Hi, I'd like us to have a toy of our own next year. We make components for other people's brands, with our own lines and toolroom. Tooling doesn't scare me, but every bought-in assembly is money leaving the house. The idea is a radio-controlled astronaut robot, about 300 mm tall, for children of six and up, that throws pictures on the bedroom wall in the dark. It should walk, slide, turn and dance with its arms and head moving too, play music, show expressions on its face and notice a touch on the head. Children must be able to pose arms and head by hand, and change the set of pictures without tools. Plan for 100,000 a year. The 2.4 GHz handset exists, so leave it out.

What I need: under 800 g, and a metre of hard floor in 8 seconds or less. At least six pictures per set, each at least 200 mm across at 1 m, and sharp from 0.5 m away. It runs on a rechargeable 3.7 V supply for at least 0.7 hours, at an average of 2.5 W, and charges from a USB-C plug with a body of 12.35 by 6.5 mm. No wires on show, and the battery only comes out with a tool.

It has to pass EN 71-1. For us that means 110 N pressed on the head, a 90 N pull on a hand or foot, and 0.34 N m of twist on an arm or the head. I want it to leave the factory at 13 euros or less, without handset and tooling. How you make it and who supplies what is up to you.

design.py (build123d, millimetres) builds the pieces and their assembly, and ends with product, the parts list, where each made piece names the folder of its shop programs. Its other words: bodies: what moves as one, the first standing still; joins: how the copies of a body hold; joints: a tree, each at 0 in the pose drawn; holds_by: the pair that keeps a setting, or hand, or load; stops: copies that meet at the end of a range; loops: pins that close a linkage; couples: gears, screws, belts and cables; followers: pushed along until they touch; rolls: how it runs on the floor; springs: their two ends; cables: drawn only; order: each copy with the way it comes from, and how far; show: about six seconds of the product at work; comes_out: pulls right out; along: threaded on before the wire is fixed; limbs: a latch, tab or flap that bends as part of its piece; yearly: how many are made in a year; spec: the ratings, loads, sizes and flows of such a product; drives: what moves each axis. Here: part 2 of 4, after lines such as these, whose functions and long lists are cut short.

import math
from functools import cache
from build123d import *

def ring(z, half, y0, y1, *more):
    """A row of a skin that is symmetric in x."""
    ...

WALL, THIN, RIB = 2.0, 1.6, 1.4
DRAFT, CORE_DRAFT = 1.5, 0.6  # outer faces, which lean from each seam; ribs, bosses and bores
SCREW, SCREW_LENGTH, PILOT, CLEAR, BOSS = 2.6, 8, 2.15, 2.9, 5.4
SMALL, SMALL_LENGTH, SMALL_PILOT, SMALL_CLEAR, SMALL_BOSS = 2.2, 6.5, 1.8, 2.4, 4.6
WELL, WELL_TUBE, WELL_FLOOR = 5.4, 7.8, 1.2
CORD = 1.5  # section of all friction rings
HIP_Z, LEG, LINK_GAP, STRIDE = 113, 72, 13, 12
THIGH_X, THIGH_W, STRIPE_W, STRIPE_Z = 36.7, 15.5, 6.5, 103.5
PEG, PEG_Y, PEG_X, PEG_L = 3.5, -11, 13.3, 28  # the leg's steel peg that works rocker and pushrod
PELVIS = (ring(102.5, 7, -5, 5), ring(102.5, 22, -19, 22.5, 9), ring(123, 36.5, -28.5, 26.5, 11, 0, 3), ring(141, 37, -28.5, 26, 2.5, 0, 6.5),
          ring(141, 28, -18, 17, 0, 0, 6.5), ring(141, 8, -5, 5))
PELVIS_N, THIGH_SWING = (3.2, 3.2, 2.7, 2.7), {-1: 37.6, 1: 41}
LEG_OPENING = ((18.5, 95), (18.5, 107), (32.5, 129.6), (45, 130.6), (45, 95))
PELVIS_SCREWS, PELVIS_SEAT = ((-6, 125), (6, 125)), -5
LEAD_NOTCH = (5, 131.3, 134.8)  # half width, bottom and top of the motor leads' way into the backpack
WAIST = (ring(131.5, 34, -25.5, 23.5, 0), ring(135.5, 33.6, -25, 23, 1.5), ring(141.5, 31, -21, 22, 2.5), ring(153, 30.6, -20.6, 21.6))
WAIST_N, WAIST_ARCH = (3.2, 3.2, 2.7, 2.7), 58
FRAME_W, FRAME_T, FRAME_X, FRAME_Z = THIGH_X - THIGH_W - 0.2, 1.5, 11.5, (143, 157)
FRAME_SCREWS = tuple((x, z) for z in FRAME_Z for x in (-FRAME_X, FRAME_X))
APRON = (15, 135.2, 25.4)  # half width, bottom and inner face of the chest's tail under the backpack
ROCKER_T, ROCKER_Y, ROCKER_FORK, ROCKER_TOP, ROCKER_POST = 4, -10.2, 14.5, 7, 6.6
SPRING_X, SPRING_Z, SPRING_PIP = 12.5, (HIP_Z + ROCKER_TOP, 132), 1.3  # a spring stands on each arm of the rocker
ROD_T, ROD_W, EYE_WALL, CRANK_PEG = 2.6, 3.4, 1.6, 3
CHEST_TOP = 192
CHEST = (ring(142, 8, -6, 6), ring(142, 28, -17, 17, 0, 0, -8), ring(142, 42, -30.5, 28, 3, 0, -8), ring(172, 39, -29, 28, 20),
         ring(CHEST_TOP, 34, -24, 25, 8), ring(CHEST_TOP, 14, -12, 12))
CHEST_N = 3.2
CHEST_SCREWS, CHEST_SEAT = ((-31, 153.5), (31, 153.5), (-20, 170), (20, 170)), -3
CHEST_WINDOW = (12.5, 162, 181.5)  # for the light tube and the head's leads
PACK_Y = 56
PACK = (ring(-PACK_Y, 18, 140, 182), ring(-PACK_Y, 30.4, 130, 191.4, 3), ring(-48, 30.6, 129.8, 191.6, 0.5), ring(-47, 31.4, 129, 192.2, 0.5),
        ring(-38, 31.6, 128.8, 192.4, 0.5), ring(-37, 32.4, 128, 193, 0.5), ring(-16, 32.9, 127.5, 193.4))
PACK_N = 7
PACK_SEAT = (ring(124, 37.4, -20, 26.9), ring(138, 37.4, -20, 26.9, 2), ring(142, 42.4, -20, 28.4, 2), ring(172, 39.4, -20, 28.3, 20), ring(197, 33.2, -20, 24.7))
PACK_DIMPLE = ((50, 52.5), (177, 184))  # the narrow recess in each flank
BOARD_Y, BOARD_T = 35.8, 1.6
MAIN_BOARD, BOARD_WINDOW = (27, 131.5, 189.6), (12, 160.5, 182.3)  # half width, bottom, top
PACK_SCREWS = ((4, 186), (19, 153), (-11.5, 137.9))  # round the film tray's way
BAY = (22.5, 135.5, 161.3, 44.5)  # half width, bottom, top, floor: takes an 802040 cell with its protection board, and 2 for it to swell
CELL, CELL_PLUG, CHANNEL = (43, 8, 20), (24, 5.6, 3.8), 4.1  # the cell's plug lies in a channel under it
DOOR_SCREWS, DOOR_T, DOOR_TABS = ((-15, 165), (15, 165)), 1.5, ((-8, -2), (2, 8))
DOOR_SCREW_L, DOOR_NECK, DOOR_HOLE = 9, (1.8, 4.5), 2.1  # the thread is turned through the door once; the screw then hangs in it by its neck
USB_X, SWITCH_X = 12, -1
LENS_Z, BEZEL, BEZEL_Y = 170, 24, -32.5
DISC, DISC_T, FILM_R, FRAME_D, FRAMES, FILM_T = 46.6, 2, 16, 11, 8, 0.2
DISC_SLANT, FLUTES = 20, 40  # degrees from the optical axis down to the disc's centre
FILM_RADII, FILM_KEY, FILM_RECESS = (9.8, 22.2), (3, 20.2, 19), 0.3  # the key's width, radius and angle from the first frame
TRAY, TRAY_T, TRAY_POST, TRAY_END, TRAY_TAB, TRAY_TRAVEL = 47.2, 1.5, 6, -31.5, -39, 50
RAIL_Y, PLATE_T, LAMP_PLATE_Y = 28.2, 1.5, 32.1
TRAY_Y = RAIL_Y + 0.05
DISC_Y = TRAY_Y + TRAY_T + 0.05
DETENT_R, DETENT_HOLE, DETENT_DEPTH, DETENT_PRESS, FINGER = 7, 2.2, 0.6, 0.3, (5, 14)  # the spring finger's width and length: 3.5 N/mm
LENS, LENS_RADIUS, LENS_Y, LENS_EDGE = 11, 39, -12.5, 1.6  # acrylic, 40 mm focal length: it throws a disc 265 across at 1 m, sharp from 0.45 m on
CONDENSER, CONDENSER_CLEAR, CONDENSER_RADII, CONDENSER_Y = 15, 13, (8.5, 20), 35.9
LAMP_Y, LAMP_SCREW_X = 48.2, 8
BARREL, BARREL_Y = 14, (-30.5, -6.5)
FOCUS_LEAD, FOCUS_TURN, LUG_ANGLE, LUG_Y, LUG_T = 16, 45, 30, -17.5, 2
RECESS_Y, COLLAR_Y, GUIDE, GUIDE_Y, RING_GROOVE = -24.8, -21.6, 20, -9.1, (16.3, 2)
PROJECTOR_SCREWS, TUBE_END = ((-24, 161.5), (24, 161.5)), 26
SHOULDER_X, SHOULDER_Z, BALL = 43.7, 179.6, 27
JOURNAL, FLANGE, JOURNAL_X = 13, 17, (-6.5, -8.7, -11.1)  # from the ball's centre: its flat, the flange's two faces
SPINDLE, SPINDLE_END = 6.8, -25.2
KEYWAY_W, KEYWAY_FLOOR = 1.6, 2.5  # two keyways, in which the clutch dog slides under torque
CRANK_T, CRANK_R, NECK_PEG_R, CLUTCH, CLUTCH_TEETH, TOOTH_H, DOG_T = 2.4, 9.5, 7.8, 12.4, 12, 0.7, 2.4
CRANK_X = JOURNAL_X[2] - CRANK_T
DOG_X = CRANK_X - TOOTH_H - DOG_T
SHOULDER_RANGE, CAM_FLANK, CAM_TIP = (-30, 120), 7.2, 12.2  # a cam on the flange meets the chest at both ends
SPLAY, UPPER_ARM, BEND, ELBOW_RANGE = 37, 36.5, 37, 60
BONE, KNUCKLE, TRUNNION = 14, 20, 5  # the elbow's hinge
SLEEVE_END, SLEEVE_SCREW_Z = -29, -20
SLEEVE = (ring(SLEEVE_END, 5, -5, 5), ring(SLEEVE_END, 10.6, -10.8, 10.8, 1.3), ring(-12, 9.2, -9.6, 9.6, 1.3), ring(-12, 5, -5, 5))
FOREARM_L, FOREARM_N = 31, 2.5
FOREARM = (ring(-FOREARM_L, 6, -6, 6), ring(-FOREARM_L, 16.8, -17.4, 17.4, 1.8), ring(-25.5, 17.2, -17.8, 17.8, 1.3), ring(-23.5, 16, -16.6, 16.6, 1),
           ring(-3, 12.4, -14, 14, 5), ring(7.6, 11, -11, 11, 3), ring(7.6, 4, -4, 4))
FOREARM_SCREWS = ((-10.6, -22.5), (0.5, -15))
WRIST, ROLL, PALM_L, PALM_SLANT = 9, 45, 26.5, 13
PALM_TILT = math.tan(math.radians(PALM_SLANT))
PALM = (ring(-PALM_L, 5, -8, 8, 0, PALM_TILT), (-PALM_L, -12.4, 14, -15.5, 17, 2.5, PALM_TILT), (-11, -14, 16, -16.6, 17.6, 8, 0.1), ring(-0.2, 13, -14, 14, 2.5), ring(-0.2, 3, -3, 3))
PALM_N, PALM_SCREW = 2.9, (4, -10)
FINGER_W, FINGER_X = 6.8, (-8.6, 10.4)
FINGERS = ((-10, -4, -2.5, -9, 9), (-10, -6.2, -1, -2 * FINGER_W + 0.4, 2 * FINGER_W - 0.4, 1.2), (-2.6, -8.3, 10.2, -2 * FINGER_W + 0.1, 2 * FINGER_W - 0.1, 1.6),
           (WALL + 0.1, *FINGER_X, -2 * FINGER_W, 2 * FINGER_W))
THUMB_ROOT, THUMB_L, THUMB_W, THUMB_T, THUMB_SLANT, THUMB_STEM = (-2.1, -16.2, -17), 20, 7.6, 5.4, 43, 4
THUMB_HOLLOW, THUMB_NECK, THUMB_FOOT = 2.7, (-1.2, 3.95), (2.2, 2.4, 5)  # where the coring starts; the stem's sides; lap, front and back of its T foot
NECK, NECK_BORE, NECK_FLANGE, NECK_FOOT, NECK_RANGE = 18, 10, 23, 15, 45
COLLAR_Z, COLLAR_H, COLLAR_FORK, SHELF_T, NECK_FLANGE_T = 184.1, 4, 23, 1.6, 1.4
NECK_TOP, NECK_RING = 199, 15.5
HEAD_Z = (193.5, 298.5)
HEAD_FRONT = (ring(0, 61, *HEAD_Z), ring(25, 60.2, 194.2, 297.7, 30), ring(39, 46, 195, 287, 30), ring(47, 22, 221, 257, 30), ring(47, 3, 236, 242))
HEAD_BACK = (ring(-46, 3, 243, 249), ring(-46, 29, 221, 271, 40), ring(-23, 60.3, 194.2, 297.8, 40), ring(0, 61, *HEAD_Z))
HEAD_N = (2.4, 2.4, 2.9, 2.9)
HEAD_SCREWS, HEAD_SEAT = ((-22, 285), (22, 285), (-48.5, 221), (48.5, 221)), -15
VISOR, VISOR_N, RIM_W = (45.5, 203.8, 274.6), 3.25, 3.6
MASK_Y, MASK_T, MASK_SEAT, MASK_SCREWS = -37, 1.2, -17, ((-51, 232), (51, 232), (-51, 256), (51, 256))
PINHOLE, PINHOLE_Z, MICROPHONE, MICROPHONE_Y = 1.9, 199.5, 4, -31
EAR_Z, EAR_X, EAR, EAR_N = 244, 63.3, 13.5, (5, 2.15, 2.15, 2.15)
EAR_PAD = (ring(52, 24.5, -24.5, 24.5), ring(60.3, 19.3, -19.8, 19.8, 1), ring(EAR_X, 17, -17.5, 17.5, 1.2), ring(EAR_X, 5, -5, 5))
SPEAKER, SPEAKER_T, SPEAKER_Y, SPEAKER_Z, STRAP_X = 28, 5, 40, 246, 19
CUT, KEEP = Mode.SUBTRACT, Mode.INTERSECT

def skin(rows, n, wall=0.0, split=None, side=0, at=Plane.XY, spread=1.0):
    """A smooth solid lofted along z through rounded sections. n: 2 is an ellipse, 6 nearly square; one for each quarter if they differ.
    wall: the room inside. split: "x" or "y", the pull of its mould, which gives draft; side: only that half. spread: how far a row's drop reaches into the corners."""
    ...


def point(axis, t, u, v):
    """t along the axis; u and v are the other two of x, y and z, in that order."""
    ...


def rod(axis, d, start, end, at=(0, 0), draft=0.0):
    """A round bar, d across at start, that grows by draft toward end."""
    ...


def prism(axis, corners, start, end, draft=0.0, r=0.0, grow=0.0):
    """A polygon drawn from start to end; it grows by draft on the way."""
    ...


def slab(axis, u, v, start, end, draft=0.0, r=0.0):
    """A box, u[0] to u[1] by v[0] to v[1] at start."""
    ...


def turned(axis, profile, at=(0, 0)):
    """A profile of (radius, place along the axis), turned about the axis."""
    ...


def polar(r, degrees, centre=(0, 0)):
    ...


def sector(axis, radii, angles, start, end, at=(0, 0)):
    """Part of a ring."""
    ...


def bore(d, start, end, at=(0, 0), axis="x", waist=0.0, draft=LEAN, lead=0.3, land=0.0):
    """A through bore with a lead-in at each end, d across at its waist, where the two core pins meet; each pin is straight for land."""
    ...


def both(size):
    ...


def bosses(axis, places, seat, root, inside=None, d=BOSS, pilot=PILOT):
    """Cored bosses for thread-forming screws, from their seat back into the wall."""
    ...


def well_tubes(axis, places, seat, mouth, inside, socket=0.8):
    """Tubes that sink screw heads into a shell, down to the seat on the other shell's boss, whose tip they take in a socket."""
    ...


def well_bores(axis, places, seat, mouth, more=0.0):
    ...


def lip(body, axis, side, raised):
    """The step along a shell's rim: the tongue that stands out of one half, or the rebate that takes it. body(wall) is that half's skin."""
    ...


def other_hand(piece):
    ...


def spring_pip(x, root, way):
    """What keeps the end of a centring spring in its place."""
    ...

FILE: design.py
@cache
def make_rocker():
    x, gap, floor = ROCKER_FORK, PEG / 2 + 0.08, PEG_X - 0.5
    slot = ((x + 3, gap + 0.65), (x, gap), (floor, gap + 0.3))
    side = ((SPRING_X + 3, ROCKER_TOP), (x + 3, 4.6), *slot, *((u, -v) for u, v in slot[::-1]), (x + 3, -3.3), (floor, -4.9), (3, -6.3))
    with BuildPart() as part:
        with BuildSketch(Plane.XZ.offset(-ROCKER_Y)):
            Polygon(*side, *((-u, v) for u, v in side[::-1]), align=None)
        extrude(amount=ROCKER_T / 2, both=True)
        add([spring_pip(u, ROCKER_TOP, 1) for u in both(SPRING_X)])
        add(bore(ROCKER_POST + 0.12, ROCKER_Y - ROCKER_T / 2, ROCKER_Y + ROCKER_T / 2, axis="y", waist=ROCKER_Y, lead=0.15), mode=CUT)
    return part.part


ROD_X = (THIGH_X - THIGH_W - 0.2 - ROD_T / 2, SHOULDER_X + CRANK_X - 0.2 - ROD_T / 2)
ROD_LINE = ((ROD_X[0], HIP_Z - 6), (ROD_X[0], 133), (ROD_X[1], 172), (ROD_X[1], SHOULDER_Z + 6))  # cranked outward over the thigh


@cache
def make_left_pushrod():
    eyes = (Vector(PEG_Y, HIP_Z), Vector(CRANK_R, SHOULDER_Z))
    with BuildPart() as part:
        with BuildSketch(Plane.YZ):
            SlotCenterPoint((eyes[0] + eyes[1]) / 2, eyes[1], ROD_W)
            for eye, d in zip(eyes, (PEG, CRANK_PEG)):
                with Locations(eye):
                    Circle(d / 2 + EYE_WALL)
        extrude(amount=40)
        add([bore(d + 0.2, x - ROD_T / 2, x + ROD_T / 2, (eye.X, eye.Y), draft=0, lead=0.5) for eye, d, x in zip(eyes, (PEG, CRANK_PEG), ROD_X)], mode=CUT)
        add(prism("y", [(x + ROD_T / 2, z) for x, z in ROD_LINE] + [(x - ROD_T / 2, z) for x, z in ROD_LINE[::-1]], -20, 20), mode=KEEP)
    return part.part


def make_right_pushrod():
    return other_hand(make_left_pushrod())


def tube(outer, wire, length):
    """A coil spring as fitted, along z from 0: the room that its coils take."""
    with BuildPart() as part:
        with BuildSketch():
            Circle(outer / 2)
            Circle(outer / 2 - wire, mode=CUT)
        extrude(amount=length)
    return part.part


# The two centring springs, 4.7 N/mm each, give 850 N mm/rad at the hips against the 290 with which the body's weight parts the legs
CENTRING_SPRING = (5.4, 0.7, SPRING_Z[1] - SPRING_Z[0])  # outside, wire, fitted length
CLUTCH_SPRING = (8.8, 0.8, DOG_X - SPINDLE_END)


def make_centring_spring():
    return tube(*CENTRING_SPRING)


def make_clutch_spring():
    return tube(*CLUTCH_SPRING)


@cache
def waist_skin(wall=0.0):
    return skin(WAIST, WAIST_N, wall)


def waist_arch():
    return rod("y", 2 * WAIST_ARCH, -40, 40, (0, WAIST[-1][0] - 0.4 - WAIST_ARCH))


def waist_notch():
    """For the hip frame's lower bosses; the backpack hides it."""
    return slab("z", both(APRON[0]), (12, 30), FRAME_Z[0] - 3.5, 160, 3, r=1)


def lead_notch():
    """Open downward, so that the motors' leads are laid into it; the pelvis shuts it."""
    return slab("z", both(LEAD_NOTCH[0]), (15, 30), LEAD_NOTCH[2], 125, 3)


@cache
def make_waist_band():
    with BuildPart() as part:
        add(waist_skin())
        add(waist_skin(THIN), mode=CUT)
        add(waist_arch(), mode=KEEP)
        add([waist_notch(), lead_notch()], mode=CUT)
    return part.part


@cache
def pelvis_skin(side, wall=0.0):
    return skin(PELVIS, PELVIS_N, wall, "y", side, spread=0.3)


def pelvis_openings(side):
    swing = [rod("x", THIGH_SWING[side], s * (FRAME_W - 0.2), s * 45, (0, HIP_Z)) & slab("y", both(50), (90, LEG_OPENING[2][1] - 0.5), 0, side * 30, -1) for s in (1, -1)]
    return [waist_skin(-0.2), *swing, *(prism("y", [(s * x, z) for x, z in LEG_OPENING], 0, side * 35, -1) for s in (1, -1)),
            *[slab("y", both(LEAD_NOTCH[0]), (LEAD_NOTCH[1], 140), 35, 15, 3)] * (side > 0)]


def pelvis_half(side):
    inside = pelvis_skin(side, 1.3)
    with BuildPart() as part:
        add(pelvis_skin(side))
        add(pelvis_skin(side, WALL), mode=CUT)
        add(lip(lambda wall: pelvis_skin(0, wall), "y", side, side < 0), mode=Mode.ADD if side < 0 else CUT)
        add([pelvis_openings(side)[0], *pelvis_openings(1)[1:], *pelvis_openings(-1)[1:]], mode=CUT)
        add([slab("y", (x - RIB / 2, x + RIB / 2), (126.5, WAIST[0][0] - 0.2), side * 17, side * 32, CORE_DRAFT) & inside for x in both(13)])  # ribs under the waist band
        if side < 0:
            add(bosses("y", PELVIS_SCREWS, PELVIS_SEAT - FRAME_T, -30, inside))
        else:
            add(well_tubes("y", PELVIS_SCREWS, PELVIS_SEAT, 30, pelvis_skin(0, 1.3), 0))
            add(well_bores("y", PELVIS_SCREWS, PELVIS_SEAT, 30), mode=CUT)
    return part.part


@cache
def make_pelvis_front():
    return pelvis_half(-1)


@cache
def make_pelvis_back():
    return pelvis_half(1)


# ---------------------------------------------------------------- Chest

LENS_AT = (0, LENS_Z)
DISC_AT = polar(FILM_R, 180 + DISC_SLANT, LENS_AT)
SLOT_R = TRAY / 2 + 0.15


@cache
def chest_skin(side, wall=0.0):
    return skin(CHEST, CHEST_N, wall, "y", side, spread=0)


def behind(side):
    return slab("y", both(100), (0, 320), 0, side * 100)


def socket(s, wall=0.0):
    """The raised rim round a shoulder ball."""
    profile = ((0, 24), (10.5 - wall, 24), (14.7 - wall, 32.5), (15.2 - wall, 37.6), (14.9 - wall, 38.8), (14 - wall, 39.6), (0, 39.6))
    return turned("x", [(r, s * x) for r, x in profile], (0, SHOULDER_Z))


def shoulder_seat(s, side):
    """The dish and the bearing for a shoulder ball."""
    floor = SHOULDER_X + JOURNAL_X[0] - 0.1
    dish = Solid.make_sphere(BALL / 2 + 0.4, Plane((s * SHOULDER_X, 0, SHOULDER_Z), x_dir=(0, -side, 0), z_dir=(s, 0, 0)))
    return [dish & slab("y", sorted((s * floor, s * 70)), (150, 210), 0, side * 20, -CORE_DRAFT), rod("x", JOURNAL + 0.2, s * 30, s * 40, (0, SHOULDER_Z))]


@cache
def chest_body(side, wall=0.0):
    """Half of the chest with its sockets; with wall, its room, which ends at the shoulders' bearing walls."""
    body = chest_skin(side, wall).fuse(*(socket(s, wall) & behind(side) for s in (1, -1)))
    plate = SHOULDER_X + JOURNAL_X[1] + 0.1 + (WALL - wall) * 0.8
    return body.cut(*(slab("y", sorted((s * plate, s * 60)), (SHOULDER_Z - 14.5 + (WALL - wall) * 0.4, 210), 0, side * 40, CORE_DRAFT) for s in (1, -1))) if wall else body


def chest_openings(side):
    behind_band = [slab("y", both(APRON[0] - 0.3), (APRON[1] - 3, FRAME_Z[1] - 2), APRON[2] + 0.3, 0, 3)] * (side > 0)
    return [waist_skin(-0.2), rod("z", NECK + 0.25, CHEST_TOP - 4, CHEST_TOP + 4), *(tool for s in (1, -1) for tool in shoulder_seat(s, side)), *behind_band]


def chest_stops(side):
    """What the cams of the shoulders and the corners of the neck's flange meet at the ends of their ranges; the neck's two webs also box roof and shelf in."""
    across, low = (SHOULDER_X + JOURNAL_X[2] + 0.2, SHOULDER_X + JOURNAL_X[1] + 1), CAM_FLANK + 0.06
    z, y = ((SHOULDER_Z - 11.5, SHOULDER_Z - 5.2), CAM_FLANK + 0.02) if side > 0 else ((SHOULDER_Z + low, SHOULDER_Z + 14), -5.2)
    arms = [slab("y", sorted(s * x for x in across), z, y, side * 30, CORE_DRAFT) for s in (1, -1)]
    neck = [slab("y", sorted(s * (NECK_FLANGE / 2 + x) for x in (0.08, RIB)), (COLLAR_Z - 1, CHEST_TOP), side * 5.6, side * 30, CORE_DRAFT) for s in (1, -1)]
    return [stop & chest_skin(side, 1.3).fuse(*(socket(s, 1.3) for s in (1, -1))) for stop in arms + neck]


def helix_y(angle):
    return LUG_Y + FOCUS_LEAD * angle / 360


def ramp(radii, middle, half, front, back, lean=(0, 0)):
    """A stretch of the focusing helix about the optical axis; front and back give its two faces' y at each angle from the middle."""
    def section(a):
        corners = ((radii[0] + lean[0], front(a)), (radii[1] - lean[0], front(a)), (radii[1] - lean[1], back(a)), (radii[0] + lean[1], back(a)))
        return Wire.make_polygon([point("y", y, *polar(r, middle - a, LENS_AT)) for r, y in corners])
    return Solid.make_loft([section(half * k / 3) for k in range(-3, 4)])


RAMP_HALF, RAMP_RADII, RAMP_MIDDLES = FOCUS_TURN + LUG_ANGLE / 2, (BARREL / 2 + 0.3, GUIDE / 2 - 0.1), (0, 180)


def lens_recess(more=0.0):
    profile = ((0, -36), (BEZEL / 2 + 0.6 + more, -36), (BEZEL / 2 + 0.4 + more, RECESS_Y + more), (0, RECESS_Y + more))
    return turned("y", profile, LENS_AT)


def frame_boss_cores(more=0.0):
    """The hip frame's bosses are cored from behind, under the backpack."""
    return [rod("y", 2.9 + 2 * more, 11.4 - more, 40, p, CORE_DRAFT) for p in FRAME_SCREWS]


def tray_rails():
    """Ribs on the chest's back: the film tray slides on them and the lamp house stands on them."""
    low, high = (DISC_AT[1] + z for z in both(SLOT_R + RIB))
    rails = (((-26, 6.5), (149.3, 150.7), APRON[2] + 0.2), ((-22, 2), (182.3, 183.7), 18), ((-12.7, -11.3), (183, high), 18), ((-APRON[0] + 0.1, -APRON[0] + 1.3), (low, 150), APRON[2] + 1))
    return [slab("y", x, z, RAIL_Y, root, CORE_DRAFT) for x, z, root in rails]


def chest_half(side):
    inside = chest_skin(side, 1.3)
    with BuildPart() as part:
        add(chest_body(side))
        add(chest_body(side, WALL), mode=CUT)
        add(lip(lambda wall: chest_skin(0, wall), "y", side, side < 0) & slab("y", both(60), (130, SHOULDER_Z - 16.5 + side * 0.2), -3, 3), mode=Mode.ADD if side < 0 else CUT)
        add([waist_skin(-0.2), *chest_openings(side)[1:]], mode=CUT)
        add((slab("y", both(CHEST_WINDOW[0] + 1.1), (COLLAR_Z - 0.1 - SHELF_T, COLLAR_Z - 0.25), 0, side * 30, CORE_DRAFT) & inside) - rod("z", NECK_FOOT + 0.25, 170, CHEST_TOP))  # the neck's lower bearing
        add(chest_stops(side))
        if side < 0:
            add(bosses("y", CHEST_SCREWS, CHEST_SEAT, -32, inside))
            add(bosses("y", PROJECTOR_SCREWS, GUIDE_Y, -32, inside))
            add(turned("y", ((0, -32), (BEZEL / 2 + 2.2, -32), (BEZEL / 2 + 1.9, RECESS_Y + THIN), (GUIDE / 2 + 0.1, RECESS_Y + THIN), (GUIDE / 2, COLLAR_Y), (0, COLLAR_Y)), LENS_AT) & inside)
            add([lens_recess(), bore(BARREL + 0.15, RECESS_Y, COLLAR_Y, LENS_AT, "y", draft=0, lead=0.2)], mode=CUT)
            add([ramp(RAMP_RADII, m, RAMP_HALF, lambda a: COLLAR_Y - 0.2, lambda a: helix_y(a) - LUG_T / 2 - 0.08, (0, 0.08)) for m in RAMP_MIDDLES])
        else:
            add(well_tubes("y", CHEST_SCREWS, CHEST_SEAT, 32, chest_skin(0, 1.3)))
            add(well_bores("y", CHEST_SCREWS, CHEST_SEAT, 32), mode=CUT)
            add(slab("y", both(APRON[0]), (APRON[1], FRAME_Z[1] - 1), APRON[2], APRON[2] + WALL, -DRAFT, r=2))
            add([rod("y", BOSS, FRAME_T / 2, APRON[2] + 1.2, p, CORE_DRAFT) for p in FRAME_SCREWS])
            add([slab("y", (x - 0.6, x + 0.6), FRAME_Z, FRAME_T, APRON[2] + 1.2, CORE_DRAFT) for x in both(FRAME_X)])  # webs from boss to boss
            add([slab("y", (x - 1.1, x + 1.1), (FRAME_Z[1], COLLAR_Z - 1), 16, 32, CORE_DRAFT) & inside for x in both(CHEST_WINDOW[0] + 1.3)])  # ribs that carry the neck's shelf; the backpack hides their sink
            add([*(rod("y", PILOT, FRAME_T / 2, 10, p, -CORE_DRAFT) for p in FRAME_SCREWS), *frame_boss_cores()], mode=CUT)
            add([slab("y", sorted((s * (ROD_X[1] - ROD_T / 2 - 0.45), s * (ROD_X[1] - ROD_T / 2 - 0.45 - RIB))), (SHOULDER_Z - 3.5, SHOULDER_Z + 3.5), CRANK_R - 3, 30, CORE_DRAFT) & inside for s in (1, -1)])  # ribs that keep the rods on their pegs
            add([rod("y", BOSS, BOARD_Y, 18, p, CORE_DRAFT) - chest_skin(side, 1.3) for p in PACK_SCREWS[:2]] + [rod("y", BOSS, BOARD_Y, APRON[2], PACK_SCREWS[2], CORE_DRAFT)])
            add([rail - chest_skin(side, 1.3) for rail in tray_rails()])
            add([rod("y", PILOT, BOARD_Y, APRON[2] + RIB, p, -CORE_DRAFT) for p in PACK_SCREWS], mode=CUT)
            add(slab("y", both(CHEST_WINDOW[0]), CHEST_WINDOW[1:], 22, 32, -1, r=2), mode=CUT)
    return part.part


@cache
def make_chest_front():
    return chest_half(-1)


@cache
def make_chest_back():
    return chest_half(1)


@cache
def pack_skin(wall=0.0):
    return skin(PACK, PACK_N, wall, at=Plane.XZ)


def pack_notches():
    """The backpack's seat on the robot's back, and under it the way for the switch's knob."""
    return [skin(PACK_SEAT, CHEST_N, 0, "y", 1), slab("y", (SWITCH_X - 2.4, SWITCH_X + 2.4), (120, 133), BOARD_Y + BOARD_T + 3.6, 15, 3)]


def tray_window():
    return slab("x", (RAIL_Y - 0.1, LAMP_PLATE_Y + 0.2), (DISC_AT[1] - SLOT_R - 0.1, DISC_AT[1] + SLOT_R + 0.1), -15, -60, CORE_DRAFT, r=0.2)


def usb_window():
    """For a USB-C plug, 12.35 x 6.5."""
    middle = BOARD_Y + BOARD_T + 1.63
    return slab("z", (USB_X - 6.3, USB_X + 6.3), (middle - 3.4, middle + 3.4), 132.5, 100, 1, r=1.5)


def pack_dimple(s):
    return slab("x", *PACK_DIMPLE, s * (PACK[1][2] - 1.3), s * 60, 1, r=1)


def bay(wall=0.0):
    half, low, high, floor = BAY
    return slab("y", (-half - wall, half + wall), (low - wall, high + wall), floor - wall, PACK_Y - (0.8 if wall else -1), 1, r=1.5 + wall)


def door_outline(start, end, grow=0.0):
    half, low, high, _ = BAY
    (x, z), edge = DOOR_SCREWS[1], high + 1.3
    side = ((x - 3.6, edge), (x - 3.6, z + 3.6), (half + 1.8, z + 3.6), (half + 1.8, low - 0.1))
    return prism("y", (*side, *((-u, v) for u, v in side[::-1])), start, end, r=2, grow=grow)


def door_slots():
    """The door's tabs hook under the backpack's wall here."""
    return [slab("y", (a - 0.3, b + 0.3), (BAY[1] - 2.5, BAY[1] + 0.5), PACK_Y - DOOR_T + 0.05, BAY[3] - 3, CORE_DRAFT) for a, b in DOOR_TABS]


DOOR_BOSS_Y = PACK_Y - DOOR_SCREW_L - 1


@cache
def make_backpack():
    seat, inside, rib = BOARD_Y + BOARD_T, pack_skin(1.3), BAY[1] + CHANNEL
    with BuildPart() as part:
        add(pack_skin())
        add(pack_skin(WALL), mode=CUT)
        add([*pack_notches(), tray_window(), usb_window(), pack_dimple(1), pack_dimple(-1)], mode=CUT)
        add(slab("y", both(30), (125, DOOR_SCREWS[0][1] + 5.5), PACK_Y - DOOR_T - RIB, PACK_Y) & inside)  # pad under the door's recess
        add(bay(RIB))
        add(well_tubes("y", PACK_SCREWS[:1], seat, PACK_Y, inside, 0) + well_tubes("y", PACK_SCREWS[1:], seat, BAY[3] - 0.5, inside, 0))
        add(slab("y", (PACK_SCREWS[0][0] - 2.6, PACK_SCREWS[0][0] + 2.6), (PACK_SCREWS[0][1], 195), seat, PACK_Y, CORE_DRAFT) & inside)  # web from the top well to the wall
        add([rod("y", BOSS, DOOR_BOSS_Y, PACK_Y - 2, p, CORE_DRAFT) for p in DOOR_SCREWS])
        add([bay(), door_outline(PACK_Y - DOOR_T, PACK_Y + 1, 0.15), *door_slots(), *well_bores("y", PACK_SCREWS, seat, PACK_Y + 1)], mode=CUT)
        add(slab("y", (-7.5, 12.5), (rib, rib + 1), BAY[3] + 5, BAY[3] - 0.5, CORE_DRAFT))  # rib between the cell and its plug
        add([rod("y", PILOT, PACK_Y - DOOR_T, DOOR_BOSS_Y, p, -CORE_DRAFT) for p in DOOR_SCREWS], mode=CUT)
        add([rod("y", CLEAR, PACK_Y - DOOR_NECK[1], PACK_Y - DOOR_T, p, CORE_DRAFT) for p in DOOR_SCREWS], mode=CUT)  # an undone screw's thread spins free here, so it stays in the door
        add(slab("y", (14.5, BAY[0] - 0.6), (BAY[1] + 0.4, rib + 0.8), BAY[3] - 2, BAY[3] + 1, r=1), mode=CUT)  # for the board's half of the cell's plug
    return part.part


@cache
def make_battery_door():
    with BuildPart() as part:
        add(door_outline(PACK_Y - DOOR_T, PACK_Y))
        add([slab("y", tab, (BAY[1] - 1.9, BAY[1] + 2.5), PACK_Y - DOOR_T, PACK_Y - 2 * DOOR_T, -1, r=0.5) for tab in DOOR_TABS])
        add([rod("y", DOOR_HOLE, PACK_Y - 2, PACK_Y + 1, p) for p in DOOR_SCREWS], mode=CUT)
    return part.part


# ---------------------------------------------------------------- Projector


@cache
def make_lens_bezel():
    """A clear cap on the barrel's nose, with a raised ring round its window."""
    nose, r, seat, end = BARREL_Y[0], BEZEL / 2, BARREL / 2 - 0.07, BEZEL_Y + 5.4
    with BuildPart() as part:
        add(turned("y", ((0, BEZEL_Y + 0.6), (seat - 0.6, BEZEL_Y + 0.6), (seat, BEZEL_Y), (r - 0.1, BEZEL_Y), (r, end), (r - THIN, end), (r - THIN - 0.1, nose), (seat + 1.3, nose), (seat + 1.25, nose + 2.5),
                         (seat + 0.3, nose + 2.5), (seat + 0.02, nose + 2.2), (seat - 0.02, nose), (0, nose)), LENS_AT))
        fillet(part.edges().filter_by(GeomType.CIRCLE).group_by(Axis.Y)[0].sort_by(SortBy.RADIUS)[-1], 1.4)
    return part.part


def lens(d, clear, radii, edge):
    """A lens about y with a flat rim; radii: of its front and back faces."""
    with BuildPart() as part:
        with BuildSketch():
            with BuildLine():
                tips = [(0, s * (edge / 2 + r - math.sqrt(r * r - clear * clear / 4))) for s, r in zip((-1, 1), radii)]
                Polyline((clear / 2, -edge / 2), (d / 2, -edge / 2), (d / 2, edge / 2), (clear / 2, edge / 2))
                Line(*tips)
                for s, r, tip in zip((-1, 1), radii, tips):
                    RadiusArc(tip, (clear / 2, s * edge / 2), s * r)
            make_face()
        revolve(axis=Axis.Y)
    return part.part


CONDENSER_EDGE = 1.2


@cache
def make_objective():
    return lens(LENS, 8.8, (LENS_RADIUS, LENS_RADIUS), LENS_EDGE)


@cache
def make_condenser():
    return lens(CONDENSER, CONDENSER_CLEAR, CONDENSER_RADII, CONDENSER_EDGE)


@cache
def make_focus_barrel():
    """White, so that its stray light makes the bezel glow. The objective is cemented on a ledge in its tail."""
    (nose, tail), r, seat = BARREL_Y, BARREL / 2, LENS_Y - LENS_EDGE / 2
    with BuildPart() as part:
        add(turned("y", ((5.75, nose), (r - 0.13, nose), (r, LUG_Y), (r - 0.1, tail - 0.8), (r - 0.45, tail), (LENS / 2 + 0.2, tail), (LENS / 2 + 0.03, seat), (4.5, seat), (5.3, seat - 2.5)), LENS_AT))
        add([ramp((r - 0.4, GUIDE / 2 - 0.4), m, LUG_ANGLE / 2, lambda a: helix_y(a) - LUG_T / 2, lambda a: helix_y(a) + LUG_T / 2) for m in RAMP_MIDDLES])
    return part.part


def projector_plate(start):
    (x, z) = PROJECTOR_SCREWS[1]
    side = ((x + 4.4, z - 4.4), (x + 4.4, z + 4.4), (12, z + 4.4), (10.6, LENS_Z + 10.6))
    return prism("y", (*side, *((-u, v) for u, v in side[::-1])), start, start + PLATE_T, r=3)


def ring_groove(more=0.0):
    """For the friction ring; the light tube's flange shuts it."""
    return rod("y", RING_GROOVE[0] + 2 * more, GUIDE_Y - RING_GROOVE[1] - more, GUIDE_Y + 1, LENS_AT)


@cache
def make_barrel_guide():
    plate, mouth, r = GUIDE_Y - PLATE_T, helix_y(RAMP_HALF) + LUG_T / 2 + 0.4, BARREL / 2 + 0.1
    with BuildPart() as part:
        add(projector_plate(plate))
        add(turned("y", ((r - 0.04, plate), (GUIDE / 2 + 0.1, plate), (GUIDE / 2, mouth), (r, mouth)), LENS_AT))
        add([ramp(RAMP_RADII, m, RAMP_HALF + 1, lambda a: helix_y(a) + LUG_T / 2 + 0.08, lambda a: mouth + 0.2, (0.08, 0)) for m in RAMP_MIDDLES])
        add([prism("y", [polar(rad, m + 90 + a, LENS_AT) for rad, a in ((7.7, -29.3), (9.8, -29.3), (9.9, 0), (9.8, 29.3), (7.7, 29.3), (7.3, 0))], COLLAR_Y + 0.05, mouth + 0.2, CORE_DRAFT)
             for m in RAMP_MIDDLES])  # stops at the helix's ends; they stand on the chest's collar
        add([ring_groove(), *(rod("y", BOSS + 0.25, plate - 1, GUIDE_Y, p) for p in PROJECTOR_SCREWS)], mode=CUT)
    return part.part


def tube_bore(more=0.0):
    return turned("y", ((0, GUIDE_Y - more), (BARREL / 2 + 0.3 + more, GUIDE_Y - more), (6.1 + more, TUBE_END), (0, TUBE_END)), LENS_AT)


@cache
def make_light_tube():
    """Matt black; it keeps wires and stray light out of the beam."""
    with BuildPart() as part:
        add([projector_plate(GUIDE_Y), turned("y", ((0, GUIDE_Y), (BARREL / 2 + 1.5, GUIDE_Y), (7.3, TUBE_END), (0, TUBE_END)), LENS_AT)])
        add([tube_bore(), *(rod("y", CLEAR, GUIDE_Y, GUIDE_Y + PLATE_T, p) for p in PROJECTOR_SCREWS)], mode=CUT)
    return part.part


DETENT_AT = (DISC_AT[0] - DETENT_R * math.cos(math.radians(DISC_SLANT)), DISC_AT[1] - DETENT_R * math.sin(math.radians(DISC_SLANT)))
FINGER_ROOT, FINGER_TIP = DETENT_AT[1] - FINGER[1], DETENT_AT[1] + 2.2
LAMP_SCREWS = tuple((x, LENS_Z) for x in both(LAMP_SCREW_X))
LAMP_PLATE = ((-28.5, 139.3), (-16.3, 139.3), (-16.3, 133.6), (-7, 133.6), (-5.5, 139.3), (24, 148), (24, 158), (11, 163), (10.2, 173.5), (7, 177.5), (7, 181.5), (8.5, 183), (8.5, 189.8), (-22, 189.8), (-28.5, 181))


def tray_way(r, start, end, draft=0.0):
    """The outline of the tray's pocket: round at its inner end, and open toward -x."""
    x, z = DISC_AT
    return rod("y", 2 * r, start, end, (x - 0.1, z), draft).fuse(slab("y", (-60, x - 0.1), (z - r, z + r), start, end, draft))


def lamp_room(more=0.0):
    """The condenser's seat, and the cone behind it."""
    r, ledge = CONDENSER / 2 + more, CONDENSER_Y + CONDENSER_EDGE / 2 + more
    return turned("y", ((0, LAMP_PLATE_Y - 1), (r + 0.2, LAMP_PLATE_Y - 1), (r + 0.03, ledge), (CONDENSER_CLEAR / 2 + more, ledge), (3.9 + more, LAMP_Y), (0, LAMP_Y)), LENS_AT)


@cache
def make_lamp_house():
    """Plate, tray guide and the lamp's cone. A spring finger drops into the disc's holes: it sets each picture, presses the disc on the tray and keeps the tray in."""
    back, face, (x, _), half = LAMP_PLATE_Y + PLATE_T, DISC_Y + DISC_T, DETENT_AT, FINGER[0] / 2
    with BuildPart() as part:
        add(prism("y", LAMP_PLATE, LAMP_PLATE_Y, back, -1, r=1))
        add(tray_way(SLOT_R + RIB, LAMP_PLATE_Y, RAIL_Y, -DRAFT) & prism("y", LAMP_PLATE, LAMP_PLATE_Y, RAIL_Y, -1, r=1))
        add(tray_way(SLOT_R, LAMP_PLATE_Y, RAIL_Y, DRAFT), mode=CUT)
        add(slab("y", (PACK_SCREWS[2][0] - 2.2, PACK_SCREWS[2][0] + 2.2), (PACK_SCREWS[2][1], DISC_AT[1]), LAMP_PLATE_Y, RAIL_Y, DRAFT), mode=CUT)  # the rim is open at the lowest boss
        add(turned("y", ((0, back), (CONDENSER / 2 + 1.5, back), (CONDENSER / 2 + 1.4, CONDENSER_Y + 1), (5.4, LAMP_Y), (0, LAMP_Y)), LENS_AT))
        add([rod("y", SMALL_BOSS, LAMP_Y, CONDENSER_Y + 2.5, p, CORE_DRAFT) & slab("y", both(BOARD_WINDOW[0]), (160, 180), back, LAMP_Y) for p in LAMP_SCREWS])
        add([slab("y", sorted((s * 7, s * (LAMP_SCREW_X + 2.3))), (LENS_Z - 2.35, LENS_Z + 2.35), CONDENSER_Y + 2.5, LAMP_PLATE_Y, CORE_DRAFT) for s in (1, -1)])
        add([rod("y", BOSS + 2, BOARD_Y - 0.05, back, p, 1) for p in PACK_SCREWS])  # sleeves that the main board presses
        add(slab("y", (-26.5, -17), (178, 179.2), BOARD_Y - 0.05, back, CORE_DRAFT))  # rib under the board's free corner
        add([lamp_room(), *(rod("y", SMALL_PILOT, LAMP_Y, LAMP_Y - 6, p, -CORE_DRAFT) for p in LAMP_SCREWS), *(rod("y", BOSS + 0.12, BOARD_Y, RAIL_Y, p, DRAFT) for p in PACK_SCREWS)], mode=CUT)
        add(slab("y", (x - half - 1.2, x + half + 1.2), (FINGER_ROOT, FINGER_TIP + 1.2), LAMP_PLATE_Y, back) - slab("y", (x - half, x + half), (FINGER_ROOT - 1, FINGER_TIP), LAMP_PLATE_Y, back), mode=CUT)
        add(rod("y", DETENT_HOLE - 2 * DETENT_DEPTH, face - DETENT_DEPTH - DETENT_PRESS, LAMP_PLATE_Y, DETENT_AT, 45))
    return part.part


@cache
def make_film_tray():
    x, z = DISC_AT
    top, low = z + TRAY / 2, z - TRAY / 2
    end = ((x, low), (TRAY_TAB, low), (TRAY_TAB, low + 7), (TRAY_END, low + 11), (TRAY_END, top - 9), (TRAY_END + 7, top), (x, top))
    with BuildPart() as part:
        with BuildSketch(Plane.XZ.offset(-TRAY_Y)):
            Polygon(*end, align=None)
            with Locations(DISC_AT):
                Circle(TRAY / 2)
            with Locations(LENS_AT):
                Circle(FRAME_D / 2 + 0.5, mode=CUT)
        extrude(amount=TRAY_T, dir=(0, 1, 0))
        add(turned("y", ((0, TRAY_Y), (TRAY_POST / 2, TRAY_Y), (TRAY_POST / 2, DISC_Y + DISC_T - 0.4), (TRAY_POST / 2 - 0.3, DISC_Y + DISC_T - 0.1), (0, DISC_Y + DISC_T - 0.1)), DISC_AT))
        add(slab("y", (TRAY_TAB + 0.2, TRAY_TAB + 1.6), (low + 0.5, low + 6.5), DISC_Y + DISC_T, TRAY_Y + 0.5, 1, r=0.5))  # ridge to pull it by
    return part.part


def film_outline(play):
    """The film's ring, with the notch that clocks it."""
    width, root, angle = FILM_KEY
    with BuildSketch() as sketch:
        Circle(FILM_RADII[1] + play)
        Circle(FILM_RADII[0] - 4 * play, mode=CUT)
        with PolarLocations(root + play, 1, angle):
            Rectangle(5, width - 2 * play, align=(Align.MIN, Align.CENTER), mode=CUT)
    return sketch.sketch


@cache
def make_film_disc():
    """Its fluted rim stands out of the backpack, for the thumb."""
    with BuildPart() as part:
        with BuildSketch():
            Circle(DISC / 2)
            with PolarLocations(DISC / 2 + 0.5, FLUTES, 180 / FLUTES):
                Circle(0.8, mode=CUT)
            with PolarLocations(FILM_R, FRAMES):
                Circle(FRAME_D / 2, mode=CUT)
            with PolarLocations(DETENT_R, FRAMES):
                Circle(DETENT_HOLE / 2, mode=CUT)
        extrude(amount=-DISC_T)
        extrude(film_outline(0.06), -FILM_RECESS, mode=CUT)
        add(bore(TRAY_POST + 0.12, -DISC_T, 0, axis="z", draft=0), mode=CUT)
    return part.part


@cache
def make_film():
    with BuildPart() as part:
        extrude(film_outline(0), FILM_T)
    return part.part

# ---------------------------------------------------------------- Shoulders and arms; each about its joint, drawn for the left side

HANGING = Rot(0, -SPLAY, 0)
SPINDLE_SEAT = JOURNAL_X[0] + THIN + 0.05


@cache
def shoulder_body(side, wall=0.0):
    """Half of ball, bone and elbow knuckle; with wall, its room."""
    flat, r, half = JOURNAL_X[0] + wall, BALL / 2 - wall, BONE / 2 - wall
    ball = Solid.make_sphere(r, Plane((0, 0, 0), x_dir=(0, -side, 0), z_dir=(1, 0, 0))) & turned("x", ((0, flat), (JOURNAL / 2, flat), (15, flat + 0.6), (15, 15), (0, 15)))
    bone = slab("y", both(half), (-UPPER_ARM + 5, -6), 0, side * half, -1)
    knuckle = turned("x", ((0, -half - 0.1), (KNUCKLE / 2 - wall, 0.25 - half), (KNUCKLE / 2 - wall, half - 0.25), (0, half + 0.1)), (0, -UPPER_ARM))
    return ball.fuse(HANGING * bone, HANGING * knuckle) & behind(side).translate((0, 0, -100))


def shoulder_notches(side):
    """For the spindle's square and the forearm's trunnions."""
    return [slab("y", (JOURNAL_X[2] - 1, -3), both(SPINDLE / 2 + 0.3), 0, side * (SPINDLE / 2 + 0.25), -1), HANGING * rod("x", TRUNNION + 0.15, -9, 9, (0, -UPPER_ARM))]


def shoulder_half(side):
    flat, outer, inner = JOURNAL_X
    flank = math.radians(-SHOULDER_RANGE[0])  # so it stands upright at one stop, and lies level at the other
    cam = ((0, -5), *(((CAM_FLANK + z * math.sin(flank)) / math.cos(flank), z) for z in (-5, -CAM_TIP)), (0, -CAM_TIP))
    with BuildPart() as part:
        add(shoulder_body(side))
        add(turned("x", ((0, flat + 0.5), (JOURNAL / 2, flat + 0.5), (JOURNAL / 2, outer), (FLANGE / 2, outer - 0.12), (FLANGE / 2, inner + 0.25), (0, inner - 0.1))) & behind(side).translate((0, 0, -100)))
        add(prism("x", [(side * y, z) for y, z in cam], inner + 0.25, outer - 0.15))
        add(shoulder_body(side, THIN), mode=CUT)
        add(slab("y", (SPINDLE_SEAT + THIN + 0.08, SPINDLE_SEAT + THIN + 1.2), both(3), side * 2.5, side * 14, CORE_DRAFT) & shoulder_body(side, 1))  # rib behind the spindle's flange
        add([*shoulder_notches(side), HANGING * rod("y", WELL_TUBE + 0.3, side * 4, side * 9, (0, SLEEVE_SCREW_Z))], mode=CUT)
    return part.part


@cache
def make_shoulder_half_a():
    return shoulder_half(-1)


@cache
def make_shoulder_half_b():
    return shoulder_half(1)


def spindle_section(start, end, grow=0.0, draft=0.0):
    keyways = [slab("x", both(KEYWAY_W / 2 - grow), sorted((s * (KEYWAY_FLOOR + grow), s * SPINDLE)), start, end, -draft) for s in (1, -1)]
    return rod("x", SPINDLE + 2 * grow, start, end, draft=draft).cut(*keyways)


@cache
def make_shoulder_spindle():
    seat = SPINDLE_SEAT
    with BuildPart() as part:
        add(slab("x", both(4.8), both(4.8), seat, seat + THIN, r=1.5))
        add(slab("x", both(SPINDLE / 2 + 0.2), both(SPINDLE / 2 + 0.2), seat, JOURNAL_X[2] + 0.1, -CORE_DRAFT, r=0.5))
        add(spindle_section(JOURNAL_X[2] + 0.1, SPINDLE_END, draft=-0.55))
        add([rod("x", 3.8, seat + THIN, SPINDLE_END + 9.5, draft=-2), rod("x", PILOT, SPINDLE_END, SPINDLE_END + 8.3, draft=-CORE_DRAFT)], mode=CUT)
    return part.part


def face_teeth(root, way, phase):
    """The clutch's teeth, on the face at root."""
    step = 360 / CLUTCH_TEETH
    return [Solid.make_loft([Wire.make_polygon([point("x", x, *polar(r / math.cos(math.radians(a)), phase + k * step + a)) for a, x in ((-step * 0.45, root), (0, root + way * (TOOTH_H - 0.08)), (step * 0.45, root))])
                             for r in (SPINDLE / 2 + 0.4, CLUTCH / 2 - 0.3)], ruled=True) for k in range(CLUTCH_TEETH)]


def crank(neck_peg):
    with BuildPart() as part:
        with BuildSketch(Plane.YZ.offset(CRANK_X)):
            Circle(10)
            SlotCenterPoint((CRANK_R / 2, 0), (CRANK_R, 0), 5)
            Circle(SPINDLE / 2 + 0.06, mode=CUT)
        extrude(amount=CRANK_T - 0.1)
        add(face_teeth(CRANK_X, -1, 0))
        add(rod("x", CRANK_PEG + 0.05, CRANK_X, CRANK_X - ROD_T - 0.4, (CRANK_R, 0)))
        if neck_peg:
            add(slab("x", both(2.4), (NECK_PEG_R - 1.35, NECK_PEG_R + 1.35), CRANK_X, COLLAR_FORK + 3.2 - SHOULDER_X, -CORE_DRAFT, r=0.5))
            add(rod("x", 2.6, CRANK_X, COLLAR_FORK - 2 - SHOULDER_X, (0, NECK_PEG_R), -CORE_DRAFT))
    return part.part


@cache
def make_left_shoulder_crank():
    return crank(True)


def make_right_shoulder_crank():
    return other_hand(crank(False))


@cache
def make_clutch_dog():
    with BuildPart() as part:
        add(rod("x", CLUTCH, DOG_X, DOG_X + DOG_T))
        add(face_teeth(DOG_X + DOG_T, 1, 180 / CLUTCH_TEETH))
        add(spindle_section(DOG_X, DOG_X + DOG_T, 0.04), mode=CUT)
        add(slab("x", both(3), (-CLUTCH, 0.4 - CLUTCH / 2), DOG_X, CRANK_X), mode=CUT)  # flat that sinks the gate's mark
    return part.part


@cache
def sleeve_skin(side, wall=0.0):
    return skin(SLEEVE, 7, wall, "y", side)


def sleeve_notch(side):
    return slab("y", both(BONE / 2 + 0.1), (-40, -5), 0, side * (BONE / 2 + 0.02), -1)


def sleeve_half(side):
    screw = [(0, SLEEVE_SCREW_Z)]
    with BuildPart() as part:
        add(sleeve_skin(side))
        add([sleeve_skin(side, THIN), sleeve_notch(side)], mode=CUT)
        if side < 0:
            add(bosses("y", screw, 0, -12, sleeve_skin(side, 1)))
        else:
            add(well_tubes("y", screw, 0, 12, sleeve_skin(0, 1)))
            add(well_bores("y", screw, 0, 12), mode=CUT)
    return part.part


@cache
def make_upper_arm_front():
    return sleeve_half(-1)


@cache
def make_upper_arm_back():
    return sleeve_half(1)


@cache
def forearm_body(side, wall=0.0):
    """Half of the forearm, with the scoop that meets the upper arm when the elbow is fully bent."""
    gap, turn, low = UPPER_ARM + SLEEVE_END + 0.05, math.radians(ELBOW_RANGE), -5.8
    scoop = [((z * math.cos(turn) - gap) / math.sin(turn), z) for z in (14, low)] + [(-30, low), (-30, 14)]
    return skin(FOREARM, FOREARM_N, wall, "x", side).cut(prism("x", scoop, 0, side * 20, 1, grow=wall), sector("x", (gap - 0.25 - wall, 14), (90, 90 + ELBOW_RANGE), 0, side * 20))


def forearm_notches(side):
    corner = (WRIST + 0.15) / math.sqrt(2)
    cheek = side * (BONE / 2 + 0.25)
    return [rod("x", KNUCKLE + 1.4, 0, cheek, draft=-1), slab("x", (0, 20), (-0.5, 12), 0, cheek, -1), prism("z", ((corner, 0), (0, corner), (-corner, 0), (0, -corner)), -FOREARM_L - 1, -FOREARM_L + 3)]


def forearm_half(side):
    inside, cheek = forearm_body(side, 1), side * (BONE / 2 + 0.1)
    with BuildPart() as part:
        add(forearm_body(side))
        add([forearm_body(side, THIN), *forearm_notches(side)], mode=CUT)
        add(rod("x", 9.6, cheek + (side > 0) * 1.05, side * 15, draft=CORE_DRAFT) & inside)  # the outer hub leaves room for the friction ring
        add(rod("x", TRUNNION, side * 9, side * 4.5, draft=-CORE_DRAFT))
        add(rod("x", 2.6, side * 4.5, side * 10, draft=-1), mode=CUT)
        if side > 0:
            add(bosses("x", FOREARM_SCREWS, 0, 20, inside))
        else:
            add(well_tubes("x", FOREARM_SCREWS, 0, -20, skin(FOREARM, FOREARM_N, 1, "x")))
            add(well_bores("x", FOREARM_SCREWS, 0, -20), mode=CUT)
    return part.part


@cache
def make_left_forearm_outer():
    return forearm_half(1)


@cache
def make_left_forearm_inner():
    return forearm_half(-1)


def make_right_forearm_outer():
    return other_hand(make_left_forearm_outer())


def make_right_forearm_inner():
    return other_hand(make_left_forearm_inner())


KNUCKLES = Pos(0, 0.8, 0.8 * PALM_TILT - PALM_L) * Rot(PALM_SLANT, 0, 0)


@cache
def palm_skin(side, wall=0.0):
    return skin(PALM, PALM_N, wall, "x", side)


@cache
def fingers_skin(wall=0.0):
    return skin(FINGERS, 9, wall)


def palm_notches(side):
    """For the fingers and the thumb's stem, and the wrist's bore."""
    return [KNUCKLES * slab("x", both(2 * FINGER_W + 0.25), (-3, WALL + 0.6), 0, FINGER_X[side > 0] + side * 0.1, -1),
            *[slab("x", (-22, -12), (THUMB_ROOT[2] + THUMB_NECK[0] - 0.15, THUMB_ROOT[2] + THUMB_NECK[1] + 0.15), 0, THUMB_ROOT[0] - THUMB_STEM / 2 - 0.1, -1)] * (side < 0),
            slab("x", both(WRIST / 2 - THIN), (-4, 5), 0, side * (WRIST / 2 - THIN), -1)]


def palm_half(side):
    inside = palm_skin(side, 1)
    with BuildPart() as part:
        add(palm_skin(side))
        add(palm_skin(side, THIN), mode=CUT)
        add([slab("x", both(WRIST / 2), (-1, 2.5), 0, side * WRIST / 2, -1), slab("x", both(WRIST / 2 + 2), (1.85, 3.4), 0, side * (WRIST / 2 + 2), -1)])  # wrist and its flange
        add(palm_notches(side), mode=CUT)
        add([(KNUCKLES * slab("x", (y - RIB / 2, y + RIB / 2), (WALL + 1.6, WALL + 6), side * 6, side * 18, CORE_DRAFT)) & inside for y in both(5)])  # ribs behind the fingers
        if side > 0:
            add(bosses("x", [PALM_SCREW], 0, 18, inside))
        else:
            add(well_tubes("x", [PALM_SCREW], 0, -18, palm_skin(0, 1)))
            add(well_bores("x", [PALM_SCREW], 0, -18), mode=CUT)
    return part.part


@cache
def make_left_palm_outer():
    return palm_half(1)


@cache
def make_left_palm_inner():
    return palm_half(-1)


def make_right_palm_outer():
    return other_hand(make_left_palm_outer())


def make_right_palm_inner():
    return other_hand(make_left_palm_inner())


FINGER_PINS, FINGER_TOP = ((-3, -6.3), (1.5, -2), (7, -1.2)), FINGERS[-1][0] + 1.3


def finger_pins(s):
    return [rod("y", 1.8, s * (2 * FINGER_W - 1), s * 40, p, CORE_DRAFT) for p in FINGER_PINS]


def finger_gaps():
    return [slab("z", both(14), (y - 0.5, y + 0.5), -0.3, -12, 1) - fingers_skin(0.9) for y in (-FINGER_W, 0, FINGER_W)]


@cache
def make_fingers():
    with BuildPart() as part:
        add(fingers_skin())
        add(slab("z", (FINGER_X[0] - 1.1, FINGER_X[1] + 1.1), both(7.5), FINGERS[-1][0], FINGER_TOP, r=1))  # flange inside the palm
        add(fingers_skin(WALL), mode=CUT)
        add(slab("z", (FINGER_X[0] + 1.8, FINGER_X[1] - 1.8), both(9), FINGERS[-1][0], FINGER_TOP), mode=CUT)
        add([*finger_gaps(), *finger_pins(1), *finger_pins(-1)], mode=CUT)
    return part.part


THUMB_PLANE = Plane((0, 0, 0), x_dir=(-math.sin(math.radians(THUMB_SLANT)), 0, -math.cos(math.radians(THUMB_SLANT))), z_dir=(0, -1, 0))


def thumb_skin(root=-THUMB_W / 2, wall=0.0):
    tip, half = THUMB_L - THUMB_W / 2, THUMB_W / 2
    return skin(((0, root, tip, -half, half), (THUMB_T, root + 0.3, tip - 0.3, 0.3 - half, half - 0.3, 1.6), (THUMB_T, 4, 7, -0.4, 0.4)), 3.6, wall, at=THUMB_PLANE)


def thumb_pin(more=0.0):
    return rod("y", 2.3 + 2 * more, more - 1.6, -1 - THUMB_T, draft=1)


@cache
def make_left_thumb():
    with BuildPart() as part:
        add(thumb_skin())
        add([thumb_skin(THUMB_HOLLOW, RIB), thumb_pin()], mode=CUT)
        add([THUMB_PLANE * slab("z", (x, x + 1), both(THUMB_W), THUMB_T - 0.45, THUMB_T + 1) for x in (5.5, 9.5)], mode=CUT)  # joints
        add(slab("y", both(THUMB_STEM / 2), THUMB_NECK, -0.8, THUMB_FOOT[1] + 0.5, -CORE_DRAFT))
        add(slab("y", both(THUMB_STEM / 2 - 0.1), (THUMB_NECK[0] - THUMB_FOOT[0], THUMB_NECK[1] + THUMB_FOOT[0]), *THUMB_FOOT[1:]))  # foot that laps the palm's wall on both sides
    return part.part


def make_right_thumb():
    return other_hand(make_left_thumb())


# ---------------------------------------------------------------- Neck and head

NECK_FLANGE_Z = COLLAR_Z + COLLAR_H + 0.1
NECK_GROOVE = (NECK / 2 + 0.1 - 0.83 * CORD, COLLAR_Z + COLLAR_H / 2 + 0.15)  # radius of its floor, height


def neck_bore():
    return turned("z", ((0, 170), (NECK_BORE / 2 - 0.15, 170), (NECK_BORE / 2 + 0.06, NECK_FLANGE_Z), (NECK / 2 - WALL - 0.1, NECK_FLANGE_Z + 2), (NECK / 2 - WALL + 0.3, 225), (0, 225)))


@cache
def make_neck_tube():
    r, flange, (floor, ring_z), low = NECK / 2, NECK_FLANGE / 2, NECK_GROOVE, NECK_FLANGE_Z
    foot, head = COLLAR_Z - SHELF_T - 0.2, HEAD_Z[0] - 0.05
    with BuildPart() as part:
        add(turned("z", ((0, foot - 0.2), (NECK_FOOT / 2, foot + 0.1), (NECK_FOOT / 2, COLLAR_Z), (r, COLLAR_Z + 0.1), (r, ring_z - 1), (floor, ring_z - 0.95), (floor, ring_z + 0.95), (r, ring_z + 1),
                         (r, CHEST_TOP + 0.05), (flange, CHEST_TOP + 0.17), (flange, head - 0.12), (r, head), (0, head))))
        corner, side = flange / math.sin(math.radians(NECK_RANGE)), polar(flange - 0.02, NECK_RANGE)
        plan = rod("z", NECK_FLANGE, low - 1, head) + prism("z", (side, (0, corner), (-side[0], side[1]), (-side[0], -side[1]), (0, -corner), (side[0], -side[1])), low - 1, head, r=2.5)
        add(turned("z", ((0, low), (r, low), (corner, low + 0.2), (corner, low + NECK_FLANGE_T - 0.35), (r, low + NECK_FLANGE_T), (0, low + NECK_FLANGE_T))) & plan)  # flange under the roof; its corners end the turn
        flats = ((r, 0), (r - 0.32, 6), (6, r), (-6, r), (0.32 - r, 6))
        add(prism("z", (*flats, *((-x, -y) for x, y in flats)), head - 0.5, NECK_TOP - 1))  # keyed in the head
        add([slab("y", both(r + 3), (NECK_TOP - 1.5, NECK_TOP), 0, y, -CORE_DRAFT) for y in both(r + 3)])  # flange in the head
        add(neck_bore(), mode=CUT)
    return part.part


@cache
def make_neck_collar():
    x, gap, r, middle = COLLAR_FORK, 1.37, NECK / 2 + 0.1, COLLAR_Z + COLLAR_H / 2
    fork = ((r + 1, 4.2), (x + 2, 3.7), (x + 2, gap + 0.85), (x, gap), (x - 2.8, gap + 1.15))  # flared, so that the head can be swung in
    with BuildPart() as part:
        add([rod("z", NECK_FLANGE, middle, z, draft=-1) for z in (COLLAR_Z, COLLAR_Z + COLLAR_H)])
        add(prism("z", (*fork, *((u, -v) for u, v in fork[::-1])), COLLAR_Z + 1.1, COLLAR_Z + COLLAR_H))
        add(bore(2 * r, COLLAR_Z, COLLAR_Z + COLLAR_H, axis="z", waist=middle), mode=CUT)
    return part.part


@cache
def head_skin(side, wall=0.0):
    return skin(HEAD_FRONT if side < 0 else HEAD_BACK, HEAD_N, wall, at=Plane.XZ)


def at_ear(solid, s):
    solid = solid.translate((0, 0, EAR_Z))
    return solid if s > 0 else solid.mirror(Plane.YZ)


@cache
def head_body(side, wall=0.0):
    return head_skin(side, wall).fuse(*(at_ear(skin(EAR_PAD, EAR_N, wall, "x", side, Plane.YZ), s) for s in (1, -1)))


def head_notches(side):
    ear = skin([ring(x, EAR + 0.12, -EAR - 0.12, EAR + 0.12) for x in (EAR_X - 4, EAR_X + 2)], EAR_N, at=Plane.YZ)
    return [at_ear(ear, 1), at_ear(ear, -1), slab("y", both(NECK / 2 + 0.08), (HEAD_Z[0] - 2, NECK_TOP), 0, side * (NECK / 2 + 0.05), -3)]


@cache
def window(grow=0.0):
    """The visor's outline, drawn through the face."""
    half, low, high = VISOR
    return skin([ring(depth, half + g, low - g, high + g) for depth, g in ((10, grow + 0.35), (55, grow - 0.2))], VISOR_N, at=Plane.XZ)


def head_half(side):
    inside, screw_z = head_skin(side, 1.3), SPEAKER_Z
    with BuildPart() as part:
        add(head_body(side))
        add(head_body(side, WALL), mode=CUT)
        add([slab("y", sorted((s * (NECK / 2 + 0.4), s * (NECK / 2 + 1.9))), (HEAD_Z[0], NECK_TOP - 1.55), side * 2, side * 40, CORE_DRAFT) & inside for s in (1, -1)])  # ribs under the neck's flange
        add(lip(lambda wall: head_skin(side, wall), "y", side, side < 0).cut(*(slab("y", both(70), (EAR_Z - 24 + side * 0.2, EAR_Z + 26 - side * 0.2), -3, 3),)), mode=Mode.ADD if side < 0 else CUT)
        add([*head_notches(side), head_notches(-side)[-1]], mode=CUT)
        add([slab("y", sorted((s * (EAR_X - 5.6), s * (EAR_X - 4.1))), (EAR_Z - 3, EAR_Z + 3), side * 8, side * 30, CORE_DRAFT) & head_body(side, 1.3) for s in (1, -1)])  # ribs behind the ear caps
        if side < 0:
            add(window(), mode=CUT)
            add(bosses("y", HEAD_SCREWS, HEAD_SEAT, -40, inside) + bosses("y", MASK_SCREWS, MASK_SEAT, -40, inside))
            add(rod("y", MICROPHONE + 2, MICROPHONE_Y, -45, (0, PINHOLE_Z), CORE_DRAFT) & inside)
            add([rod("y", MICROPHONE + 0.06, MICROPHONE_Y, MICROPHONE_Y - 1.5, (0, PINHOLE_Z)), rod("y", PINHOLE, MICROPHONE_Y, -45, (0, PINHOLE_Z), -CORE_DRAFT)], mode=CUT)
        else:
            add(well_tubes("y", HEAD_SCREWS, HEAD_SEAT, 45, inside + behind(-1)))
            add(well_bores("y", HEAD_SCREWS, HEAD_SEAT, 45), mode=CUT)
            r, front = SPEAKER / 2, SPEAKER_Y - 2.5
            add(turned("y", ((r + 0.2, front), (r + 1.4, front), (r + 1.6, 48), (r - 1.3, 48), (r - 1.1, SPEAKER_Y), (r + 0.1, SPEAKER_Y)), (0, screw_z)) & inside)
            add(bosses("y", [(x, screw_z) for x in both(STRAP_X)], SPEAKER_Y - SPEAKER_T, 48, inside))
            add([rod("y", 2, SPEAKER_Y, 48, polar(r, 360 * k / count, (0, screw_z))) for r, count in ((0, 1), (5, 6), (10, 12)) for k in range(count)], mode=CUT)
    return part.part


@cache
def make_head_front():
    return head_half(-1)


@cache
def make_head_back():
    return head_half(1)


@cache
def make_visor_rim():
    with BuildPart() as part:
        add(window(1) & head_skin(-1, WALL + 0.08))  # flange behind the face
        add(window(-0.12) & head_skin(-1, 0.7))
        add(window(-1.7) & head_skin(-1, -0.2))  # bead
        add([head_skin(-1, 3.3), window(-RIM_W)], mode=CUT)
    return part.part


@cache
def make_visor():
    with BuildPart() as part:
        add(window(-1.5) & head_skin(-1, 3.38))  # flange behind the rim
        add(window(-RIM_W - 0.12) & head_skin(-1, 0.3))
        add([head_skin(-1, 4.6), window(-RIM_W - 2) & head_skin(-1, 0.3 + WALL)], mode=CUT)
    return part.part
